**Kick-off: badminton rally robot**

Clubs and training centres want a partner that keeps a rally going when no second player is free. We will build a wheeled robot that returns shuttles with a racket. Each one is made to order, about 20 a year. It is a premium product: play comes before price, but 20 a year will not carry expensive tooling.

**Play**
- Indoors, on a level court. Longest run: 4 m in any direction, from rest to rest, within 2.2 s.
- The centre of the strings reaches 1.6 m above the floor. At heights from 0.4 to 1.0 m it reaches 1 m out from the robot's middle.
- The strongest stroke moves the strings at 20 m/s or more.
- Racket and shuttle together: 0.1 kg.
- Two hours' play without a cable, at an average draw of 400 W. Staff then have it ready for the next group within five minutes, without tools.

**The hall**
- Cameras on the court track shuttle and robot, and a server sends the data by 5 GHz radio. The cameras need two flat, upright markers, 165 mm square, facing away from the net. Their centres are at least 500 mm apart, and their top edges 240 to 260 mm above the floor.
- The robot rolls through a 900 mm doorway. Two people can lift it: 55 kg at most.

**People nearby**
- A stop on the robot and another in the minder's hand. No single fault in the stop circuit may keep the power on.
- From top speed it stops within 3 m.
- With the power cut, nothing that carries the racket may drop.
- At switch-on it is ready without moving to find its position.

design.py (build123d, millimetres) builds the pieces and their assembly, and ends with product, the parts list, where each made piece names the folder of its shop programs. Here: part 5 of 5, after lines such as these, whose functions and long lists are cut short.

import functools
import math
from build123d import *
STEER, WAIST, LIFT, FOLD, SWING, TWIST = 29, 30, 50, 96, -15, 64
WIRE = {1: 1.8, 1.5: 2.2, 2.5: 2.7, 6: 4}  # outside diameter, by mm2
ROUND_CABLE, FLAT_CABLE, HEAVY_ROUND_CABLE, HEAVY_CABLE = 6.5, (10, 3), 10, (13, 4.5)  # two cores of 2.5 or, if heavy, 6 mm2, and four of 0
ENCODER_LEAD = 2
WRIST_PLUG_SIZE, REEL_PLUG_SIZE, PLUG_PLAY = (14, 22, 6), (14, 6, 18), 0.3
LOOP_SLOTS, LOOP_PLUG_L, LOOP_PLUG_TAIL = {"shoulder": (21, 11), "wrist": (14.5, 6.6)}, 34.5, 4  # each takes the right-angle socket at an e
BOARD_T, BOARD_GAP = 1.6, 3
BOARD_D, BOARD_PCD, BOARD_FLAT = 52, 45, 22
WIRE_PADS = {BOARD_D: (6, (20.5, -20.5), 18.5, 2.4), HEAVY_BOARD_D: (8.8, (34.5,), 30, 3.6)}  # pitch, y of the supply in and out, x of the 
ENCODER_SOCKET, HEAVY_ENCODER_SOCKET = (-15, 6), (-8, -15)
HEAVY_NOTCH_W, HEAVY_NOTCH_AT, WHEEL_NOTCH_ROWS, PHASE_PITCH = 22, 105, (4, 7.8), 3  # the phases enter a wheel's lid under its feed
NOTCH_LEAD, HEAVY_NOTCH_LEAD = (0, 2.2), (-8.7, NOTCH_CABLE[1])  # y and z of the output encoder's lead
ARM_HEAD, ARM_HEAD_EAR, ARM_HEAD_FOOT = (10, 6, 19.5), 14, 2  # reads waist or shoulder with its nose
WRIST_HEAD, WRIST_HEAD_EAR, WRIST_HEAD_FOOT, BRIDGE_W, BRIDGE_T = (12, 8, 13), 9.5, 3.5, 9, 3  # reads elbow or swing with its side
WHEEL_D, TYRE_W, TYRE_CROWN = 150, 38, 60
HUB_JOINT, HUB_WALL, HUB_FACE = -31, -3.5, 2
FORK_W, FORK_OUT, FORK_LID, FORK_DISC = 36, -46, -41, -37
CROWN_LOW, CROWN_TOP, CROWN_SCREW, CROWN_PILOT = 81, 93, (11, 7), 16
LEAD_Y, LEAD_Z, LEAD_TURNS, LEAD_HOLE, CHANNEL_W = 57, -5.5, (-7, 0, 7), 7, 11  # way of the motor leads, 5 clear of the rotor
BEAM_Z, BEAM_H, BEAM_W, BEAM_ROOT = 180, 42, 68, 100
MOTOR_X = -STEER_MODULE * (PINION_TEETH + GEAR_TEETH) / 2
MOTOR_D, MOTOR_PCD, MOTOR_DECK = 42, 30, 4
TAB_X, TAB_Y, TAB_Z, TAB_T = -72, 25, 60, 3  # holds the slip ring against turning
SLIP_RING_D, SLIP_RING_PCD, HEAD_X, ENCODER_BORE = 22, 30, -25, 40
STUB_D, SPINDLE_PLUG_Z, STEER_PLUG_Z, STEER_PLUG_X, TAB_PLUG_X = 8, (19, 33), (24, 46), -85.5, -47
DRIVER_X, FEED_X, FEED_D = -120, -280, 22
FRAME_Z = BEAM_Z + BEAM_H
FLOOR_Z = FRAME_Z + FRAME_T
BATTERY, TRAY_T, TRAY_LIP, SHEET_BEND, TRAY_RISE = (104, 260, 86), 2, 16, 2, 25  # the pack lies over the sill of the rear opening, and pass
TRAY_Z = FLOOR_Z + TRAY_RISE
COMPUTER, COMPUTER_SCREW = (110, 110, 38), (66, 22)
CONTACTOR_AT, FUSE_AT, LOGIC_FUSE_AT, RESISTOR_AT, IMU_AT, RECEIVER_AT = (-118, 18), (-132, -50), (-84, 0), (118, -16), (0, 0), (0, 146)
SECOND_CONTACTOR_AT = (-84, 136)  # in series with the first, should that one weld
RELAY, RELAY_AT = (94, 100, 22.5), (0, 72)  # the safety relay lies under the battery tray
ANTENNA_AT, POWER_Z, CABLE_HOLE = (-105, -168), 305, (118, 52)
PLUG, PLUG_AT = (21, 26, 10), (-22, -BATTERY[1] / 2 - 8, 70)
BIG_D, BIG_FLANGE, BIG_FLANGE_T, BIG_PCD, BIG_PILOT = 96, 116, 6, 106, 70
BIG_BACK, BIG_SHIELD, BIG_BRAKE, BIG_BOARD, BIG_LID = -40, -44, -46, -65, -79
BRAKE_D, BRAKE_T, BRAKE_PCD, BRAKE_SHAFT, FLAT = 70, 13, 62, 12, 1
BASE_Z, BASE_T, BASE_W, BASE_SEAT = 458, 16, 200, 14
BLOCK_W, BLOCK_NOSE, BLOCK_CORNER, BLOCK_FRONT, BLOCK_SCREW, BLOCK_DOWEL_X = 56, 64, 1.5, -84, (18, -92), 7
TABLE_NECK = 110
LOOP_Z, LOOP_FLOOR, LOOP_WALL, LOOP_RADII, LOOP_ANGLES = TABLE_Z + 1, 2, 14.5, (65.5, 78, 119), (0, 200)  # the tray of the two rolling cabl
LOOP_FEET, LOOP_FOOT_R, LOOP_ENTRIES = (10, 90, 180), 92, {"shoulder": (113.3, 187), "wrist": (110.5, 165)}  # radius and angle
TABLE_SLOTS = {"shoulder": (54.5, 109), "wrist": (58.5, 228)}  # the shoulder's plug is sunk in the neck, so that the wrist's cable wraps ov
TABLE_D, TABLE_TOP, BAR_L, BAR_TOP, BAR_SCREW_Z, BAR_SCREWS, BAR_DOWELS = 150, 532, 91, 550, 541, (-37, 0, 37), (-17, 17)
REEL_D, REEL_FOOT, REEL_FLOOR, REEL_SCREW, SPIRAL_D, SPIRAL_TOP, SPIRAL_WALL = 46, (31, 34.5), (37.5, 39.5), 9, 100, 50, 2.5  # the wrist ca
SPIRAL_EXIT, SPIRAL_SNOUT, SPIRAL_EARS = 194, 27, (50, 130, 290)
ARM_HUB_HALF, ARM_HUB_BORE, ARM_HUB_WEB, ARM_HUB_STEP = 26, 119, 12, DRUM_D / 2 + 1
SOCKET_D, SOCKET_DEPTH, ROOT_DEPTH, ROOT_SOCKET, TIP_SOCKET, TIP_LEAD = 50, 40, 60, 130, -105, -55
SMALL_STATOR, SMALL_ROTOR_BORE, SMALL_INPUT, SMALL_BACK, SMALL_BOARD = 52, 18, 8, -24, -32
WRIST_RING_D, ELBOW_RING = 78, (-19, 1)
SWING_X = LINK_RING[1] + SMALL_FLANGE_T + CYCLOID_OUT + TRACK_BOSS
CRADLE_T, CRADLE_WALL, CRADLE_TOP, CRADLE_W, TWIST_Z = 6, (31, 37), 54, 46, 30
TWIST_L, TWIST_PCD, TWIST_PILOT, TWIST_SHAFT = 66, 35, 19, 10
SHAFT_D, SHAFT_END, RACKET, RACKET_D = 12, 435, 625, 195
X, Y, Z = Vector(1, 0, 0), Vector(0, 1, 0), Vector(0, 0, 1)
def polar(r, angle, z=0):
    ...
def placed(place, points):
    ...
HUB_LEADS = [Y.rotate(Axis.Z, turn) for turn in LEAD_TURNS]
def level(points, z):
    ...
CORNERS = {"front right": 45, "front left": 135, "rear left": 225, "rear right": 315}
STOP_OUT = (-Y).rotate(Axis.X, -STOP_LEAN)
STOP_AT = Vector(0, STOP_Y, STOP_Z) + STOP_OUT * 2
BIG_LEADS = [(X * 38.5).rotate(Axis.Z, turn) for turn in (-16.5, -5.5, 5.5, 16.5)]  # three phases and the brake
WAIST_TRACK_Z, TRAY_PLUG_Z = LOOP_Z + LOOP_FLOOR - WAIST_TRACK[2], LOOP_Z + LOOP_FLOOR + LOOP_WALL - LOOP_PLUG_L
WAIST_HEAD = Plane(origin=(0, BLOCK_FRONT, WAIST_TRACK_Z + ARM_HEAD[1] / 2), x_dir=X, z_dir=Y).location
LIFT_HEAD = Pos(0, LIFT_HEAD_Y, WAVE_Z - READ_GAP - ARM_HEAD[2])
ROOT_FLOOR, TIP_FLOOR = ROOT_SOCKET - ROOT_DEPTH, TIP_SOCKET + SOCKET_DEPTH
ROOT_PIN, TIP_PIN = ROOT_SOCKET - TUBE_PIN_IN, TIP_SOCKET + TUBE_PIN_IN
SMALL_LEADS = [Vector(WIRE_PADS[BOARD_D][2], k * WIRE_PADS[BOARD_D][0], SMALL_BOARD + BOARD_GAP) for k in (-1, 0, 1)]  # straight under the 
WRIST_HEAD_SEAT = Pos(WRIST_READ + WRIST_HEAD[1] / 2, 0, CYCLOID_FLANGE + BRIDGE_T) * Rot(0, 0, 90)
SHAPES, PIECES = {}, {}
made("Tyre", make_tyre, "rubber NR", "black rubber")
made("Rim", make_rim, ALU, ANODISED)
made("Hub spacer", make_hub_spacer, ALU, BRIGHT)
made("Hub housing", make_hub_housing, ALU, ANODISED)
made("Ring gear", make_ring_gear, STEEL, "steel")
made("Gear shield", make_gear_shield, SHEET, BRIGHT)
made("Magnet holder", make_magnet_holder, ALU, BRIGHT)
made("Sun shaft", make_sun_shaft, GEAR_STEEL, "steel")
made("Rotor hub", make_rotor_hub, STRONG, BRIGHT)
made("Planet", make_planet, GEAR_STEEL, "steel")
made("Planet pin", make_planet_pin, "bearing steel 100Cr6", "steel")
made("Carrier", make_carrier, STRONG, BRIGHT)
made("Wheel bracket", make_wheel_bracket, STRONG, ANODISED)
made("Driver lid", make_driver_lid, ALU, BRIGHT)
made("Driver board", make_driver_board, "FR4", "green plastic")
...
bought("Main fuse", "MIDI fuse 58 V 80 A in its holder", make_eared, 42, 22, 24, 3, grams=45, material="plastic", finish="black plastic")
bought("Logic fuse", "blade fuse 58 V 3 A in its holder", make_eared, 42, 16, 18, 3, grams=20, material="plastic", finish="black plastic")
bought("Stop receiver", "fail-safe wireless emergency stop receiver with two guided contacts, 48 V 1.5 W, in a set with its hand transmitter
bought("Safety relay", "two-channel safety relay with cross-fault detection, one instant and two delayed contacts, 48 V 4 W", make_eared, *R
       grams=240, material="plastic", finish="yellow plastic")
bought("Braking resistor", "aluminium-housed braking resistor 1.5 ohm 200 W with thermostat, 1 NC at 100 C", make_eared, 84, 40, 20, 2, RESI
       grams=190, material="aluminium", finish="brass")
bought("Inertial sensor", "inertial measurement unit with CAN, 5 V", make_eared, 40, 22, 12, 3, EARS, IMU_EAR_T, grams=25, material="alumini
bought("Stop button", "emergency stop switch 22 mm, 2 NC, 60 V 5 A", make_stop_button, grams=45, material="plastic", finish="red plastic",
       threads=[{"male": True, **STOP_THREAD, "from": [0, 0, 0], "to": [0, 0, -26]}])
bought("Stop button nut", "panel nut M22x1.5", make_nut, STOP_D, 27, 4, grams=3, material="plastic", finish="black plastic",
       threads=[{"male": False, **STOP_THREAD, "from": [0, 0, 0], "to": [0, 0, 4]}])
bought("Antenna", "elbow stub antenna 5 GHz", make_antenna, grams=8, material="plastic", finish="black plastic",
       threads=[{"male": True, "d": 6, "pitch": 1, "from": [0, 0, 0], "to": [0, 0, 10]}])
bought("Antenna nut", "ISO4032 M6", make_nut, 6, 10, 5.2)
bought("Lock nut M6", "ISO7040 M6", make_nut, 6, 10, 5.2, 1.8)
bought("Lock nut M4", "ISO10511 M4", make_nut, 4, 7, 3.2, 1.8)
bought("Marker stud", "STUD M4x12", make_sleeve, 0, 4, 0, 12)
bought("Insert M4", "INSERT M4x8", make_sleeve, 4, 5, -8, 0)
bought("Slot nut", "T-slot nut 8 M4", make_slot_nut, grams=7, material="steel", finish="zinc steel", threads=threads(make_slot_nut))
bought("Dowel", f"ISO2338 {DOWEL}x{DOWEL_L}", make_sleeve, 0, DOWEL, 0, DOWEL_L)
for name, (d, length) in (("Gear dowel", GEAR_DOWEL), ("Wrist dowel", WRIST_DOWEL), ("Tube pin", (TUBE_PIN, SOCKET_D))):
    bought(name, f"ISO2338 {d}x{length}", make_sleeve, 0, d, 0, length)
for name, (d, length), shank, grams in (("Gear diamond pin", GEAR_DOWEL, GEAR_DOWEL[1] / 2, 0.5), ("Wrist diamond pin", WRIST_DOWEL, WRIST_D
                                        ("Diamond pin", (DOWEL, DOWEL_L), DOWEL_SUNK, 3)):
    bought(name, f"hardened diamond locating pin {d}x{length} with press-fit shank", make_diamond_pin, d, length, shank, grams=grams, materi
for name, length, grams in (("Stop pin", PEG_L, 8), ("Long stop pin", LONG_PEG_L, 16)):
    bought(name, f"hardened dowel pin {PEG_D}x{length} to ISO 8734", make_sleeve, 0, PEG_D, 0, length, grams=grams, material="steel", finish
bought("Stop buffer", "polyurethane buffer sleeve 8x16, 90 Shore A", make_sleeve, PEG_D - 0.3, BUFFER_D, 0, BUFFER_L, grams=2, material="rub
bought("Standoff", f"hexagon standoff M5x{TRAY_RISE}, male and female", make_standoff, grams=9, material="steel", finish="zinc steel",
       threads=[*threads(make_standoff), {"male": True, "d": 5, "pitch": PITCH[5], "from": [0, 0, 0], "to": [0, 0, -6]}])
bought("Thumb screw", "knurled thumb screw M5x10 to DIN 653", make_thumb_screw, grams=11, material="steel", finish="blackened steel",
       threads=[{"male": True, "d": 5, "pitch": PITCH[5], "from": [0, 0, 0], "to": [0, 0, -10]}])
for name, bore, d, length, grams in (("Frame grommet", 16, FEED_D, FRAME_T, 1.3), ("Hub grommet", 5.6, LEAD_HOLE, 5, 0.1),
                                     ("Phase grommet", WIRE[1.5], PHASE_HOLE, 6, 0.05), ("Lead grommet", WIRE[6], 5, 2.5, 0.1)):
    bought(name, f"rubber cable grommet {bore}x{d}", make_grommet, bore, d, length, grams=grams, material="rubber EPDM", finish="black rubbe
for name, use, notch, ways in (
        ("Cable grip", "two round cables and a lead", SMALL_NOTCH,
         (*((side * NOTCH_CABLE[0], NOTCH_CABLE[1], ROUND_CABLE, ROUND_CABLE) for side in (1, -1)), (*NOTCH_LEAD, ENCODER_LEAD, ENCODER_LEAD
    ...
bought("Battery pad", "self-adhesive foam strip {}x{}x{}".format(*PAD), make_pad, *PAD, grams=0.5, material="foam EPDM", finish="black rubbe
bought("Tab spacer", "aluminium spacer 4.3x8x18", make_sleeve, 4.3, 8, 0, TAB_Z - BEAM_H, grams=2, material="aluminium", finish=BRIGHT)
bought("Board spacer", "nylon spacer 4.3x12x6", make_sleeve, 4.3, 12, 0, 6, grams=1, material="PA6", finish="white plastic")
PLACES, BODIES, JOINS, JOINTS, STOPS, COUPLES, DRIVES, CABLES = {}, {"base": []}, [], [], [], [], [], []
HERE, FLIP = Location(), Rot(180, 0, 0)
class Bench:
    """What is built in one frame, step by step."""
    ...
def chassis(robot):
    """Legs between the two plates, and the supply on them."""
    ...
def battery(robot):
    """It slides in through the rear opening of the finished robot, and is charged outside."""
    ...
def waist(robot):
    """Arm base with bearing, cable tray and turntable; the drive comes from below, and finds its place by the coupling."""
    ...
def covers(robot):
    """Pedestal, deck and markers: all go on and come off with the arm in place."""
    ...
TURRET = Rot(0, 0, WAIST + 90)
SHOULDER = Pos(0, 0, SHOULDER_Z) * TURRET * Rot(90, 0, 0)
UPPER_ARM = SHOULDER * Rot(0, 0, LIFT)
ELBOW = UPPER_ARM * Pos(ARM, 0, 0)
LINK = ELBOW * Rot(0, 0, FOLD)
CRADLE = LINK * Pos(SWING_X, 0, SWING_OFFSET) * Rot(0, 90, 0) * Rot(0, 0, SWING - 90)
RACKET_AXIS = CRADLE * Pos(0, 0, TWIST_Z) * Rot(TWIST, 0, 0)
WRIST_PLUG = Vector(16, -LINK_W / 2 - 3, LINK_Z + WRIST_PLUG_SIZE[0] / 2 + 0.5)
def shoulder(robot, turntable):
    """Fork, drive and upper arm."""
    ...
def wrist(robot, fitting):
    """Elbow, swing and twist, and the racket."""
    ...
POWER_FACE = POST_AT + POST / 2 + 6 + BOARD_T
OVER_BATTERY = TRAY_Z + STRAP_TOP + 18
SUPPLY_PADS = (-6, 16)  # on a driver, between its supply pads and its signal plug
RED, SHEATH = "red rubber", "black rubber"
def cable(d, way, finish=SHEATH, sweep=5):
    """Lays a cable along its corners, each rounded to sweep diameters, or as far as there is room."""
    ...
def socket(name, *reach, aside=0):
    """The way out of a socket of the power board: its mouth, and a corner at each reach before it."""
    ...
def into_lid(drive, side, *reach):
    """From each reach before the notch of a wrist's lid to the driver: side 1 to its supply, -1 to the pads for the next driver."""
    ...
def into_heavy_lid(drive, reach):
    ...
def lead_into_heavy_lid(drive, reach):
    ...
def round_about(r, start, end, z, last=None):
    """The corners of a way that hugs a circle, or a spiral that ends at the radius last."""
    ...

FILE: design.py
def leg_cables(robot, corner, beam, fork):
    board, feed = BEAM_H + BOARD_T + 2.5, socket(corner, 25)
    pitch, _, phases, _ = WIRE_PADS[BOARD_D]
    feed = robot.via(*feed, *[(-116, feed[0].Y, OVER_BATTERY)] * ("left" in corner))
    cable(ROUND_CABLE, feed + beam.via((FEED_X, 0, 72), (FEED_X, 0, 12), (-205, 0, 12), (-178, 4, board + 5)) + beam.on_board(7, (-32, 14), SUPPLY_PADS))
    for k in (-1, 0, 1):
        cable(WIRE[1], beam.via((MOTOR_X - MOTOR_D / 2, k * 2.5, 14), (STEER_PLUG_X, k * 2.5, 14), (STEER_PLUG_X, k * 2.5, STEER_PLUG_Z[0])))
        cable(WIRE[1], beam.via((STEER_PLUG_X, k * 2.5, STEER_PLUG_Z[1]), (STEER_PLUG_X, k * 2.5, 54)) + beam.on_board(10.4, (phases, k * pitch)) + beam.on_board(0.5, (phases, k * pitch)))
    cable(2, beam.via((MOTOR_X - 19.5, 7.5, 20), (DRIVER_X + 35, 8, 18), (DRIVER_X + 33, 14, 28), (DRIVER_X + 33, 14, 50)) + beam.on_board(6, (5, 11), ENCODER_SOCKET))
    cable(2, beam.via((HEAD_X - 6, 6, TAB_Z - 3), (HEAD_X - 14, 6, TAB_Z - 3), (MOTOR_X, 13, TAB_Z - 4), (TAB_X - 12, 13, TAB_Z - 4)) + beam.on_board(6, (5, 8), ENCODER_SOCKET))
    flat, half, over = FLAT_CABLE[1], WRIST_PLUG_SIZE[1] / 2, TAB_Z + TAB_T + 4.2
    cable(flat, beam.via((-6, 0, over), (TAB_PLUG_X + half, 0, over)))
    cable(flat, beam.via((TAB_PLUG_X - half, 0, over - 1), (TAB_X - 16, -6, over - 1)) + beam.on_board(6, (10, -14), (SUPPLY_PADS[0], -SUPPLY_PADS[1])))
    low, high = WHEEL_NOTCH_ROWS
    crown = CROWN_TOP - 6
    cable(flat, fork.via((0, BEAM_Z - WHEEL_D / 2 + SPINDLE_PLUG_Z[0], 1.5), (0, crown, 1.5), (0, crown, FORK_LID - high)) + fork.on_board(high - BOARD_T, (12, 0), SUPPLY_PADS), sweep=3.3)
    for k, out in zip((1, 0, -1), HUB_LEADS):
        x, y = 1.15 * k, LEAD_Y + 1.3 - 2 * abs(k)
        winding = fork.via(out * 36.5 + Z * -10.5, out * 41 + Z * LEAD_Z, out * 57.5 + Z * LEAD_Z, (x, y, HUB_JOINT + 4), (x, y, FORK_LID - low))
        cable(WIRE[1.5], winding + fork.on_board(low - BOARD_T, (36, k * PHASE_PITCH), (25, k * PHASE_PITCH), (phases, k * pitch)), sweep=3.1)


def supply_cables(robot):
    fuse, relay, logic = Vector(*FUSE_AT, FLOOR_Z + 24), Vector(*CONTACTOR_AT, FLOOR_Z + 55), Vector(*LOGIC_FUSE_AT, FLOOR_Z + 12)
    plug = Vector(PLUG_AT) + Z * (TRAY_Z + TRAY_T - PLUG[1])
    cable(6, robot.via(plug - X * 5, plug - Vector(5, 0, 22), (-86, -116, 280), (-126, -92, 284), fuse + Vector(0, -15, 26), fuse - Y * 15), RED)
    second, over = Vector(*SECOND_CONTACTOR_AT, relay.Z), relay.Z + 27
    cable(6, robot.via(fuse + Y * 15, fuse + Vector(0, 15, 58), (-142, 0, over), (-142, 100, over), second + Vector(-8, 8, 27), second + Vector(-8, 8)), RED)
    cable(6, robot.via(second - Vector(8, 8), second + Vector(-8, -8, 27), (-105.5, 100, over), (-105.5, 62, over), relay + Vector(-8, -8, 27), relay - Vector(8, 8)), RED)
    cable(6, robot.via(relay + Vector(8, -8), relay + Vector(8, -8, 40), (-108, -56, OVER_BATTERY + 14), (60, -56, OVER_BATTERY + 30), (126, -54, OVER_BATTERY + 30),
                       (120, -110, OVER_BATTERY + 10), *socket("battery", 36, aside=5.5)[::-1]), RED)
    cable(6, robot.via(plug + X * 5, plug + Vector(5, 0, -24), (70, -140, 276), *socket("battery", 44, aside=-5.5)[::-1]))
    cable(WIRE[6], robot.via(fuse + Vector(11, 8, -12), (logic.X, fuse.Y + 8, logic.Z), logic - Y * 21), RED)
    cable(2.5, robot.via(logic + Vector(8, 10), logic + Vector(30, 10), (-30, -30, logic.Z), (50, -61, logic.Z), (POWER_FACE + 2, -62, logic.Z), *socket("logic", 8)[::-1]), RED)
    cable(3, robot.via(relay + Vector(8, 8), relay + Vector(8, 8, 50), (-108, -50, OVER_BATTERY + 6), (0, -64, OVER_BATTERY + 10), *socket("coil", 22)[::-1]))
    left, front, low = -RELAY[0] / 2, RELAY_AT[1] + RELAY[1] / 2, FLOOR_Z + 12
    cable(3, robot.via((relay.X + 12, 36, low), (left, 36, low)))
    cable(4, robot.via((second.X + 21, second.Y, low), (-34, second.Y, low), (-34, front, low)))
    cable(4, robot.via(STOP_AT - STOP_OUT * 26, STOP_AT - STOP_OUT * 31 - Z * 14, (0, -116, 420), (-30, -40, 348), (-62, -8, 346), (-62, 28, 290), (-62, 28, low), (left, 28, low)))
    for x, d in ((-8, 4), (8, 3)):
        cable(d, robot.via((x, RECEIVER_AT[1] - 11, low), (x, front, low)))
    cable(4, robot.via(*socket("relay", 18), (84, front + 16, low), (40, front + 16, low), (40, front, low)))
    mouth = socket("thermostat")[0]
    cable(2.5, robot.via(mouth, *level([mouth], low), (mouth.X, RESISTOR_AT[1] + 42, low)))
    for side in (1, -1):
        start = socket("resistor", -10, aside=-3.6 * side)[1] + X * 12
        cable(WIRE[2.5], robot.via(start, start + X * 12, (RESISTOR_AT[0] + 15, RESISTOR_AT[1] + side * 30, FLOOR_Z + 34), (RESISTOR_AT[0] + 12, RESISTOR_AT[1] + side * 34, FLOOR_Z + 20)))
    cable(3, robot.via(*socket("sensor", 20), (92, 56, low), (82, 8, low), (40, 8, FLOOR_Z + 9), (20, 8, FLOOR_Z + 9)))
    cable(5, robot.via(*socket("computer", 12), (*CABLE_HOLE, FRAME_Z - 5), (CABLE_HOLE[0], 40, BEAM_Z + 10), (90, 20, BEAM_Z + 15), (COMPUTER[0] / 2, 20, BEAM_Z + 15)))
    cable(2.8, robot.via((-20, -COMPUTER[1] / 2, BEAM_Z + 20), (-20, -100, BEAM_Z + 20), (ANTENNA_AT[0] + 25, ANTENNA_AT[1], BEAM_Z + 25), (*ANTENNA_AT, BEAM_Z + 25), (*ANTENNA_AT, BEAM_Z + 7)))


def arm_cables(robot, waist_drive, shoulder_drive, elbow_drive, swing_drive):
    heading, heavy, flat = WAIST + 90, HEAVY_CABLE[1], FLAT_CABLE[1]
    for drive in (waist_drive, shoulder_drive):
        for p in BIG_LEADS[:3]:
            cable(WIRE[6], drive.via(p + Z * (BIG_BACK + 3), p + Z * (BIG_BOARD - BOARD_T)))
        p = BIG_LEADS[3]
        cable(2, drive.via(polar(BRAKE_D / 2, 45, BIG_BRAKE - 4), p + Z * (BIG_BRAKE - 4), p + Z * (BIG_BOARD - BOARD_T)), sweep=3.1)
    for drive in (elbow_drive, swing_drive):
        for p in SMALL_LEADS:
            cable(WIRE[1.5], drive.via(*level([p], -21), *level([p], SMALL_BOARD)))
        head, clear = WRIST_HEAD_SEAT.position + Vector(WRIST_HEAD[1] / 2, 0, 1.2), WRIST_RING_D / 2 + 7
        cable(ENCODER_LEAD, drive.via(head, (clear, 0, head.Z)) + drive.on_board(NOTCH_LEAD[1] - BOARD_T, (clear, 0), (25, 0))
              + drive.on_board(2, (21, 0), (4, 0)) + drive.on_board(5, ENCODER_SOCKET))
    cable(heavy, robot.via(*socket("waist", 30)) + into_heavy_lid(waist_drive, 66))
    head, beside = WAIST_HEAD.position + Vector(ARM_HEAD[0] / 2, 6, 1.5), BLOCK_W / 2 + 5
    cable(ENCODER_LEAD, robot.via(head, (beside, head.Y, head.Z), (beside, -106, head.Z), (beside, -106, BASE_Z - 20)) + lead_into_heavy_lid(waist_drive, 66))

    fork, arm, elbow = Bench("", SHOULDER, "turret"), Bench("", UPPER_ARM, "upper arm"), Bench("", ELBOW, "upper arm")
    link, cradle = Bench("", LINK, "link"), Bench("", CRADLE, "cradle")

    def waist_loop(name, d, inner, outer, turn):
        """From the tray's socket along its wall to the rolling bend at turn, and back round the turntable's neck to the socket there."""
        (r, entry), (sunk, slot), z = LOOP_ENTRIES[name], TABLE_SLOTS[name], LOOP_Z + LOOP_FLOOR + HEAVY_CABLE[0] / 2
        first, last = entry - math.degrees(LOOP_SLOTS[name][0] / 2 / r), heading + slot - math.degrees(LOOP_SLOTS[name][0] / 2 / sunk)
        bend = [polar((inner + outer) / 2, turn) + p for p in round_about((outer - inner) / 2, turn, turn - 180, z)]
        cable(d, robot.via(polar(outer, first, z), *round_about(outer, first, turn, z), *bend)
              + robot.via(*round_about(inner, turn, last - 60, z), *round_about(inner, last - 60, last, z, neck + d / 2), body="turret"), sweep=40)

    # Round feeds pass the waist motor on either side. The rolling bends have a radius of 6.5 and 8.5 thicknesses, and go a third of the waist's angle
    for name, d, y in (("shoulder", HEAVY_ROUND_CABLE, -57), ("wrist", ROUND_CABLE, 57)):
        tail, (mouth, over) = polar(*LOOP_ENTRIES[name], TRAY_PLUG_Z - LOOP_PLUG_TAIL), socket(name, 62)
        cable(d, robot.via(mouth, over, (40, y, over.Z), (-40, y, over.Z), *level([tail], over.Z), tail))
    neck, wall, turn = TABLE_NECK / 2 + 0.3, LOOP_RADII[2] - 0.5, 84 + WAIST / 3
    waist_loop("shoulder", heavy, neck + heavy / 2, wall - heavy / 2, turn)
    waist_loop("wrist", flat, neck + heavy + flat / 2 + 0.3, wall - heavy - flat / 2, turn + 4)
    tails = {name: placed(SHOULDER.inverse() * TURRET, [polar(*slot, TABLE_TOP + LOOP_PLUG_TAIL)])[0] for name, slot in TABLE_SLOTS.items()}
    under_motor = polar(BIG_D / 2 + 3 * heavy, -HEAVY_NOTCH_AT, tails["shoulder"].Z)
    cable(heavy, fork.via(tails["shoulder"], under_motor) + into_heavy_lid(shoulder_drive, BIG_D / 2 + 3 * heavy), sweep=3.05)
    cable(ENCODER_LEAD, fork.via(LIFT_HEAD.position + Y * 1.5) + lead_into_heavy_lid(shoulder_drive, 60))

    # The clock spring has 1.9 to 2.3 turns over the shoulder's range, and room for 1.6 to 2.8; it bends at 8 thicknesses or more
    z, inner, outer, start = REEL_FLOOR[1] + FLAT_CABLE[0] / 2, (REEL_D + flat) / 2, (SPIRAL_D - flat) / 2, SPIRAL_EXIT + 720
    leave, along = polar(outer, SPIRAL_EXIT, z), polar(1, SPIRAL_EXIT + 90)
    spiral = round_about(outer, start, start - 60, z) + round_about(outer, start - 60, LIFT + 90, z, inner)
    groove = [Y * inner / 2 + p for p in round_about(inner / 2, 90, -90, z)]
    cable(flat, fork.via(tails["wrist"], leave + along * (tails["wrist"].X - leave.X) / along.X, *spiral[:len(spiral) // 2])
          + fork.via(*spiral[len(spiral) // 2:], body="upper arm") + arm.via(*groove), sweep=17)

    into_journal = arm.via((-5.5, 0, REEL_FLOOR[0]))
    through_hub = arm.via((-5.5, 0, ARM_HUB_WEB + 5.6), (40, 0, ARM_HUB_WEB + 5.6), (54, 0, ARM_HUB_WEB + 3.5), (ROOT_FLOOR + 6, 0, ARM_HUB_WEB + 3.5), (ROOT_PIN, 9, 6))
    cable(ROUND_CABLE, into_journal + through_hub + elbow.via((TIP_PIN - 20, 11, 0), (TIP_LEAD, 11, 0), (TIP_LEAD, 9 - SOCKET_D / 2, 0)), sweep=3.05)
    cable(ROUND_CABLE, elbow.via((TIP_LEAD, -SOCKET_D / 2 - 16, 0), (TIP_LEAD, -60, 0), (-76, -96, 6), (-62, -122, -28)) + into_lid(elbow_drive, 1, 84, 34), sweep=4)

    side = Y * 0.6
    cable(ROUND_CABLE, into_lid(elbow_drive, -1, 75, 34)[::-1] + elbow.via((-125, -70, 20), (-85, -70, 110), (20, -100, 70))
          + link.via(WRIST_PLUG - side - X * 75, WRIST_PLUG - side - X * 11), sweep=10)
    cable(ROUND_CABLE, link.via(WRIST_PLUG - side + X * 11, WRIST_PLUG - side + X * 38, (62, -76, 45), (30, -84, 100)) + into_lid(swing_drive, 1, 62, 34))
    cable(ROUND_CABLE, into_lid(swing_drive, -1, 62, 34)[::-1] + link.via((70, -10, 145), (SWING_X + 92, 0, 125))
          + cradle.via((0, 0, CRADLE_TOP + 42), (0, 0, CRADLE_TOP + 11)), sweep=10)
    tail = CRADLE_WALL[0] - TWIST_L
    cable(4.5, cradle.via((-12, 0, CRADLE_TOP + 4), (tail - 18, 0, CRADLE_TOP + 4), (tail - 18, 0, TWIST_Z), (tail, 0, TWIST_Z)))

def copies(name):
    shape = SHAPES[name]()
    return [place * shape for place in PLACES[name]]


if __name__ == "__main__":
    robot = Bench("robot", HERE, "base")
    legs = chassis(robot)
    waist_drive, turntable = waist(robot)
    shoulder_drive, fitting = shoulder(robot, turntable)
    elbow_drive, swing_drive = wrist(robot, fitting)
    covers(robot)
    battery(robot)
    supply_cables(robot)
    for corner, (beam, fork, _) in legs.items():
        leg_cables(robot, corner, beam, fork)
    arm_cables(robot, waist_drive, shoulder_drive, elbow_drive, swing_drive)

    assembly = Compound(children=[
        *copies("Tyre"),  # Tyre
        *copies("Rim"),  # Rim
        *copies("Hub spacer"),  # Hub spacer
        *copies("Hub housing"),  # Hub housing
        *copies("Ring gear"),  # Ring gear
        *copies("Gear shield"),  # Gear shield
        *copies("Magnet holder"),  # Magnet holder
        *copies("Sun shaft"),  # Sun shaft
        *copies("Rotor hub"),  # Rotor hub
        *copies("Planet"),  # Planet
        *copies("Planet pin"),  # Planet pin
        *copies("Carrier"),  # Carrier
        *copies("Wheel bracket"),  # Wheel bracket
        *copies("Driver lid"),  # Driver lid
        *copies("Driver board"),  # Driver board
        *copies("Outrigger"),  # Outrigger
        *copies("Steering spindle"),  # Steering spindle
        *copies("Bearing spacer"),  # Bearing spacer
        *copies("Bearing retainer"),  # Bearing retainer
        *copies("Marker holder"),  # Marker holder
        *copies("Marker"),  # Marker
        *copies("Steering gear"),  # Steering gear
        *copies("Steering pinion"),  # Steering pinion
        *copies("Slip ring tab"),  # Slip ring tab
        *copies("Deck cover"),  # Deck cover
        *copies("Corner cover"),  # Corner cover
        *copies("Steering cap"),  # Steering cap
        *copies("Frame plate"),  # Frame plate
        *copies("Belly plate"),  # Belly plate
        *copies("Post"),  # Post
        *copies("Battery tray"),  # Battery tray
        *copies("Battery stop"),  # Battery stop
        *copies("Battery strap"),  # Battery strap
        *copies("Power board"),  # Power board
        *copies("Pedestal shell"),  # Pedestal shell
        *copies("Pedestal hood"),  # Pedestal hood
        *copies("Pedestal arch"),  # Pedestal arch
        *copies("Pedestal back"),  # Pedestal back
        *copies("Motor housing"),  # Motor housing
        *copies("Motor shaft"),  # Motor shaft
        *copies("End shield"),  # End shield
        *copies("Brake housing"),  # Brake housing
        *copies("Heavy driver board"),  # Heavy driver board
        *copies("Heavy driver lid"),  # Heavy driver lid
        *copies("Arm base"),  # Arm base
        *copies("Waist stop"),  # Waist stop
        *copies("Cable tray"),  # Cable tray
        *copies("Waist coupling"),  # Waist coupling
        *copies("Turntable"),  # Turntable
        *copies("Shoulder plate"),  # Shoulder plate
        *copies("Idler plate"),  # Idler plate
        *copies("Cable reel"),  # Cable reel
        *copies("Reel cover"),  # Reel cover
        *copies("Motor cover"),  # Motor cover
        *copies("Cheek cover"),  # Cheek cover
        *copies("Arm hub"),  # Arm hub
        *copies("Wrist housing"),  # Wrist housing
        *copies("Wrist shaft"),  # Wrist shaft
        *copies("Wrist shield"),  # Wrist shield
        *copies("Wrist lid"),  # Wrist lid
        *copies("Encoder bridge"),  # Encoder bridge
        *copies("Elbow fitting"),  # Elbow fitting
        *copies("Elbow link"),  # Elbow link
        *copies("Racket cradle"),  # Racket cradle
        *copies("Racket support"),  # Racket support
        *copies("Racket clamp"),  # Racket clamp
        *copies("Bearing 685 inner"),  # Bearing 685 inner
        *copies("Bearing 685 outer"),  # Bearing 685 outer
        *copies("Bearing 688 inner"),  # Bearing 688 inner
        *copies("Bearing 688 outer"),  # Bearing 688 outer
        *copies("Bearing 6800 inner"),  # Bearing 6800 inner
        *copies("Bearing 6800 outer"),  # Bearing 6800 outer
        *copies("Bearing 6802 inner"),  # Bearing 6802 inner
        *copies("Bearing 6802 outer"),  # Bearing 6802 outer
        *copies("Bearing 6805 inner"),  # Bearing 6805 inner
        *copies("Bearing 6805 outer"),  # Bearing 6805 outer
        *copies("Bearing 6807 inner"),  # Bearing 6807 inner
        *copies("Bearing 6807 outer"),  # Bearing 6807 outer
        *copies("Bearing 6901 inner"),  # Bearing 6901 inner
        *copies("Bearing 6901 outer"),  # Bearing 6901 outer
        *copies("Hub bearing inner"),  # Hub bearing inner
        *copies("Hub bearing outer"),  # Hub bearing outer
        *copies("Waist bearing inner"),  # Waist bearing inner
        *copies("Waist bearing outer"),  # Waist bearing outer
        *copies("Needle bearing"),  # Needle bearing
        *copies("Sensor magnet"),  # Sensor magnet
        *copies("Hub stator"),  # Hub stator
        *copies("Hub rotor"),  # Hub rotor
        *copies("Motor stator"),  # Motor stator
        *copies("Motor rotor"),  # Motor rotor
        *copies("Wrist stator"),  # Wrist stator
        *copies("Wrist rotor"),  # Wrist rotor
        *copies("Waist reducer case"),  # Waist reducer case
        *copies("Waist reducer input"),  # Waist reducer input
        *copies("Waist reducer output"),  # Waist reducer output
        *copies("Shoulder reducer case"),  # Shoulder reducer case
        *copies("Wave generator"),  # Wave generator
        *copies("Shoulder reducer output"),  # Shoulder reducer output
        *copies("Wrist reducer case"),  # Wrist reducer case
        *copies("Wrist reducer input"),  # Wrist reducer input
        *copies("Wrist reducer output"),  # Wrist reducer output
        *copies("Brake"),  # Brake
        *copies("Brake disc"),  # Brake disc
        *copies("Shaft seal"),  # Shaft seal
        *copies("Oil plug"),  # Oil plug
        *copies("O-ring"),  # O-ring
        *copies("Gap pad"),  # Gap pad
        *copies("Heavy gap pad"),  # Heavy gap pad
        *copies("Steering motor"),  # Steering motor
        *copies("Steering motor shaft"),  # Steering motor shaft
        *copies("Twist motor"),  # Twist motor
        *copies("Twist motor shaft"),  # Twist motor shaft
        *copies("Twist driver"),  # Twist driver
        *copies("Slip ring"),  # Slip ring
        *copies("Slip ring rotor"),  # Slip ring rotor
        *copies("Encoder ring"),  # Encoder ring
        *copies("Encoder head"),  # Encoder head
        *copies("Waist encoder ring"),  # Waist encoder ring
        *copies("Shoulder encoder ring"),  # Shoulder encoder ring
        *copies("Arm encoder head"),  # Arm encoder head
        *copies("Wrist encoder ring"),  # Wrist encoder ring
        *copies("Wrist encoder head"),  # Wrist encoder head
        *copies("Upper arm"),  # Upper arm
        *copies("Extension"),  # Extension
        *copies("Racket"),  # Racket
        *copies("Battery"),  # Battery
        *copies("Battery plug"),  # Battery plug
        *copies("Wrist plug"),  # Wrist plug
        *copies("Shoulder loop socket"),  # Shoulder loop socket
        *copies("Wrist loop socket"),  # Wrist loop socket
        *copies("Shoulder loop plug"),  # Shoulder loop plug
        *copies("Wrist loop plug"),  # Wrist loop plug
        *copies("Reel plug"),  # Reel plug
        *copies("Elbow plug"),  # Elbow plug
        *copies("Steering plug"),  # Steering plug
        *copies("Spindle socket"),  # Spindle socket
        *copies("Computer"),  # Computer
        *copies("Contactor"),  # Contactor
        *copies("Main fuse"),  # Main fuse
        *copies("Logic fuse"),  # Logic fuse
        *copies("Stop receiver"),  # Stop receiver
        *copies("Safety relay"),  # Safety relay
        *copies("Braking resistor"),  # Braking resistor
        *copies("Inertial sensor"),  # Inertial sensor
        *copies("Stop button"),  # Stop button
        *copies("Stop button nut"),  # Stop button nut
        *copies("Antenna"),  # Antenna
        *copies("Antenna nut"),  # Antenna nut
        *copies("Lock nut M6"),  # Lock nut M6
        *copies("Lock nut M4"),  # Lock nut M4
        *copies("Marker stud"),  # Marker stud
        *copies("Insert M4"),  # Insert M4
        *copies("Slot nut"),  # Slot nut
        *copies("Dowel"),  # Dowel
        *copies("Gear dowel"),  # Gear dowel
        *copies("Wrist dowel"),  # Wrist dowel
        *copies("Diamond pin"),  # Diamond pin
        *copies("Gear diamond pin"),  # Gear diamond pin
        *copies("Wrist diamond pin"),  # Wrist diamond pin
        *copies("Tube pin"),  # Tube pin
        *copies("Stop pin"),  # Stop pin
        *copies("Long stop pin"),  # Long stop pin
        *copies("Stop buffer"),  # Stop buffer
        *copies("Standoff"),  # Standoff
        *copies("Thumb screw"),  # Thumb screw
        *copies("Frame grommet"),  # Frame grommet
        *copies("Hub grommet"),  # Hub grommet
        *copies("Phase grommet"),  # Phase grommet
        *copies("Lead grommet"),  # Lead grommet
        *copies("Cable grip"),  # Cable grip
        *copies("Wheel grip"),  # Wheel grip
        *copies("Heavy grip"),  # Heavy grip
        *copies("Battery pad"),  # Battery pad
        *copies("Tab spacer"),  # Tab spacer
        *copies("Board spacer"),  # Board spacer
        *copies("Button screw M2.5x6"),  # Button screw M2.5x6
        *copies("Button screw M2.5x8"),  # Button screw M2.5x8
        *copies("Button screw M2.5x20"),  # Button screw M2.5x20
        *copies("Button screw M2.5x25"),  # Button screw M2.5x25
        *copies("Button screw M3x8"),  # Button screw M3x8
        *copies("Button screw M3x10"),  # Button screw M3x10
        *copies("Button screw M3x12"),  # Button screw M3x12
        *copies("Button screw M3x16"),  # Button screw M3x16
        *copies("Button screw M3x20"),  # Button screw M3x20
        *copies("Button screw M4x8"),  # Button screw M4x8
        *copies("Button screw M4x10"),  # Button screw M4x10
        *copies("Button screw M4x12"),  # Button screw M4x12
        *copies("Button screw M4x14"),  # Button screw M4x14
        *copies("Button screw M4x16"),  # Button screw M4x16
        *copies("Button screw M4x30"),  # Button screw M4x30
        *copies("Button screw M5x10"),  # Button screw M5x10
        *copies("Button screw M5x20"),  # Button screw M5x20
        *copies("Cap screw M3x8"),  # Cap screw M3x8
        *copies("Cap screw M3x10"),  # Cap screw M3x10
        *copies("Cap screw M3x12"),  # Cap screw M3x12
        *copies("Cap screw M3x16"),  # Cap screw M3x16
        *copies("Cap screw M3x20"),  # Cap screw M3x20
        *copies("Cap screw M3x45"),  # Cap screw M3x45
        *copies("Cap screw M4x22"),  # Cap screw M4x22
        *copies("Cap screw M5x25"),  # Cap screw M5x25
        *copies("Cap screw M5x30"),  # Cap screw M5x30
        *copies("Cap screw M5x45"),  # Cap screw M5x45
        *copies("Cap screw M6x14"),  # Cap screw M6x14
        *copies("Cap screw M6x16"),  # Cap screw M6x16
        *copies("Cap screw M6x25"),  # Cap screw M6x25
        *copies("Cap screw M6x30"),  # Cap screw M6x30
        *copies("Cap screw M8x25"),  # Cap screw M8x25
        *copies("Cap screw M8x30"),  # Cap screw M8x30
        *copies("Cap screw M8x35"),  # Cap screw M8x35
        *copies("Countersunk screw M6x60"),  # Countersunk screw M6x60
        *copies("Set screw M3x5"),  # Set screw M3x5
        *copies("Set screw M4x10"),  # Set screw M4x10
    ])

    product = {
        "name": "Badminton rally robot",
        "yearly": 20,
        "pieces": {name: PIECES[name] for name in PLACES},
        "bodies": BODIES,
        "joins": JOINS,
        "joints": JOINTS,
        "stops": STOPS,
        "couples": COUPLES,
        "drives": DRIVES,
        "tools": [{"on": "Racket-1", "at": list((RACKET_AXIS * Pos(RACKET, 0, 0)).position), "payload_kg": 0.1}],
        "rolls": {"along": list(Y.rotate(Axis.Z, STEER)), "wheels": [[f"wheel {corner}", tyre] for corner, (_, _, tyre) in legs.items()]},
        # Rails, all from the 48 V battery (100 A peak, which the controller shares out) through its plug and the 80 A main fuse:
        #   drives 48 V, 80 A: red lead, two contactors in series, power board; black lead back to the battery
        #   logic 48 V, 3 A: 6 mm2 link to the logic fuse, thin red lead to the power board, which feeds computer and safety relay, and by that the stop receiver (3 mm)
        #   KEEP 12 V, 1 A, and 5 V, 0.1 A, made from logic: KEEP runs to every driver, and keeps its controller and encoders alive with the drives off
        # Stop: two channels, each through one contact of the stop button (4 mm) and one of the stop receiver (4 mm), which opens when the minder's radio button
        #   is pressed or lost. The safety relay tests them for cross faults, and resets only when the mirror contacts of both contactors (3 mm, and 4 mm with the second's coil) show them open.
        #   Its instant contact (4 mm, to the power board) has all drives brake under control: the base at 0.5 g, from 4.5 m/s in 0.9 s and 2.1 m.
        #   After 1.5 s one delayed contact drops the first contactor, and the other the second contactor and the RUN line, whatever the software does: every bridge is off, and the brakes of waist
        #   and shoulder close (60 and 120 Nm). Wheels that still turn then feed the resistor through the bridges' diodes: under 0.5 g, 6 A a motor
        # Braking resistor (two of 2.5 mm2, 20 A fuse of its own): 1.5 ohm, 2 kW at most. Its thermostat (2.5 mm) lies in series with the first contactor's coil (3 mm)
        # Every feed has two power cores, CAN, RUN and KEEP; flat cables are drawn by their thickness, and bend only across it
        # Each leg: 6.5 mm cable (2.5 mm2, 30 A fuse, XT60) to the steering driver; from there the steering motor (three of 1 mm2, by the steering plug),
        #   its encoder and the encoder head (2 mm each, on one plug), and by flat cable 10 x 3, plug, slip ring and spindle socket the wheel driver,
        #   which feeds the hub stator (three of 1.5 mm2, 31 A peak)
        # Waist: flat cable 13 x 4.5 (6 mm2, 60 A fuse, XT60) to its heavy driver. Shoulder: the same cores in a 10 mm cable to the tray's plug,
        #   flat through the waist's loop to the turntable's plug, and on to its heavy driver.
        #   Each heavy driver feeds three phases (6 mm2 each, 100 A in a stroke), the brake and the output's encoder head (2 mm each)
        # Wrist: 6.5 mm cable (2.5 mm2, 30 A fuse, XT60) to the tray's plug; flat cable 10 x 3 through the waist's loop, and as a clock spring to the reel's plug;
        #   6.5 mm cable, at rest in journal and tube, to the elbow plug; on to the elbow driver, by the wrist plug to the swing driver, and on to the twist driver.
        #   Elbow and swing motors: three of 1.5 mm2; their encoder heads: 2 mm; twist motor and encoders: 4.5 mm
        # Rotor angles of wheels, waist, shoulder, elbow and swing: a sensor under the driver, over the shaft's magnet.
        #   Steering and all five arm joints have an absolute encoder on the output, so nothing moves to find its place
        # Power board to inertial sensor (5 V, CAN) and computer (48 V, CAN); computer to antenna
        # The controller plans base and arm together, so that the resultant of weight and inertia meets the floor within 250 of the middle; wheels lift from 315.
        #   In any pose these hold at once (degrees a second / a second squared):
        #   running:  base 0.5 g; waist and shoulder 90 / 300; elbow and swing 180 / 900
        #   striking: base 0.1 g; waist 200 / 750; shoulder 180 / 750; elbow 360 / 3000; swing 720 / 6000
        "cables": CABLES,
        "order": robot.steps,
        "show": [
            {"move": {"roll": 450, "waist": -30, "shoulder": 35, "elbow": -50, "swing": -25, "twist": -40}, "seconds": 1.3},
            {"move": {"roll": 520, "waist": -55, "shoulder": 10, "elbow": -80, "swing": 110, "twist": -64}, "seconds": 0.6},
            {"move": {**{f"steer {corner}": -90 for corner in CORNERS}, "waist": 20, "shoulder": -30, "elbow": -40, "swing": 140, "twist": 30}, "seconds": 1.1},
            {"move": {"waist": 60, "shoulder": 45, "elbow": -100, "swing": 10, "twist": 120}, "seconds": 0.9},
            {"move": {f"steer {corner}": 0 for corner in CORNERS} | {"waist": 10, "shoulder": 5, "elbow": -70, "swing": 100}, "seconds": 0.8},
            {"move": {"roll": 0, "waist": 0, "shoulder": 0, "elbow": 0, "swing": 0, "twist": 0}, "seconds": 1.3}],
        "spec": {"grams": 50000, "volts": 48, "watts": 400, "run_hours": 2,
                 "loads": [{"joint": drive["joint"], "newton_metres": drive["peak"]} for drive in DRIVES if drive["joint"] in ("waist", "shoulder", "elbow", "swing")]},
    }
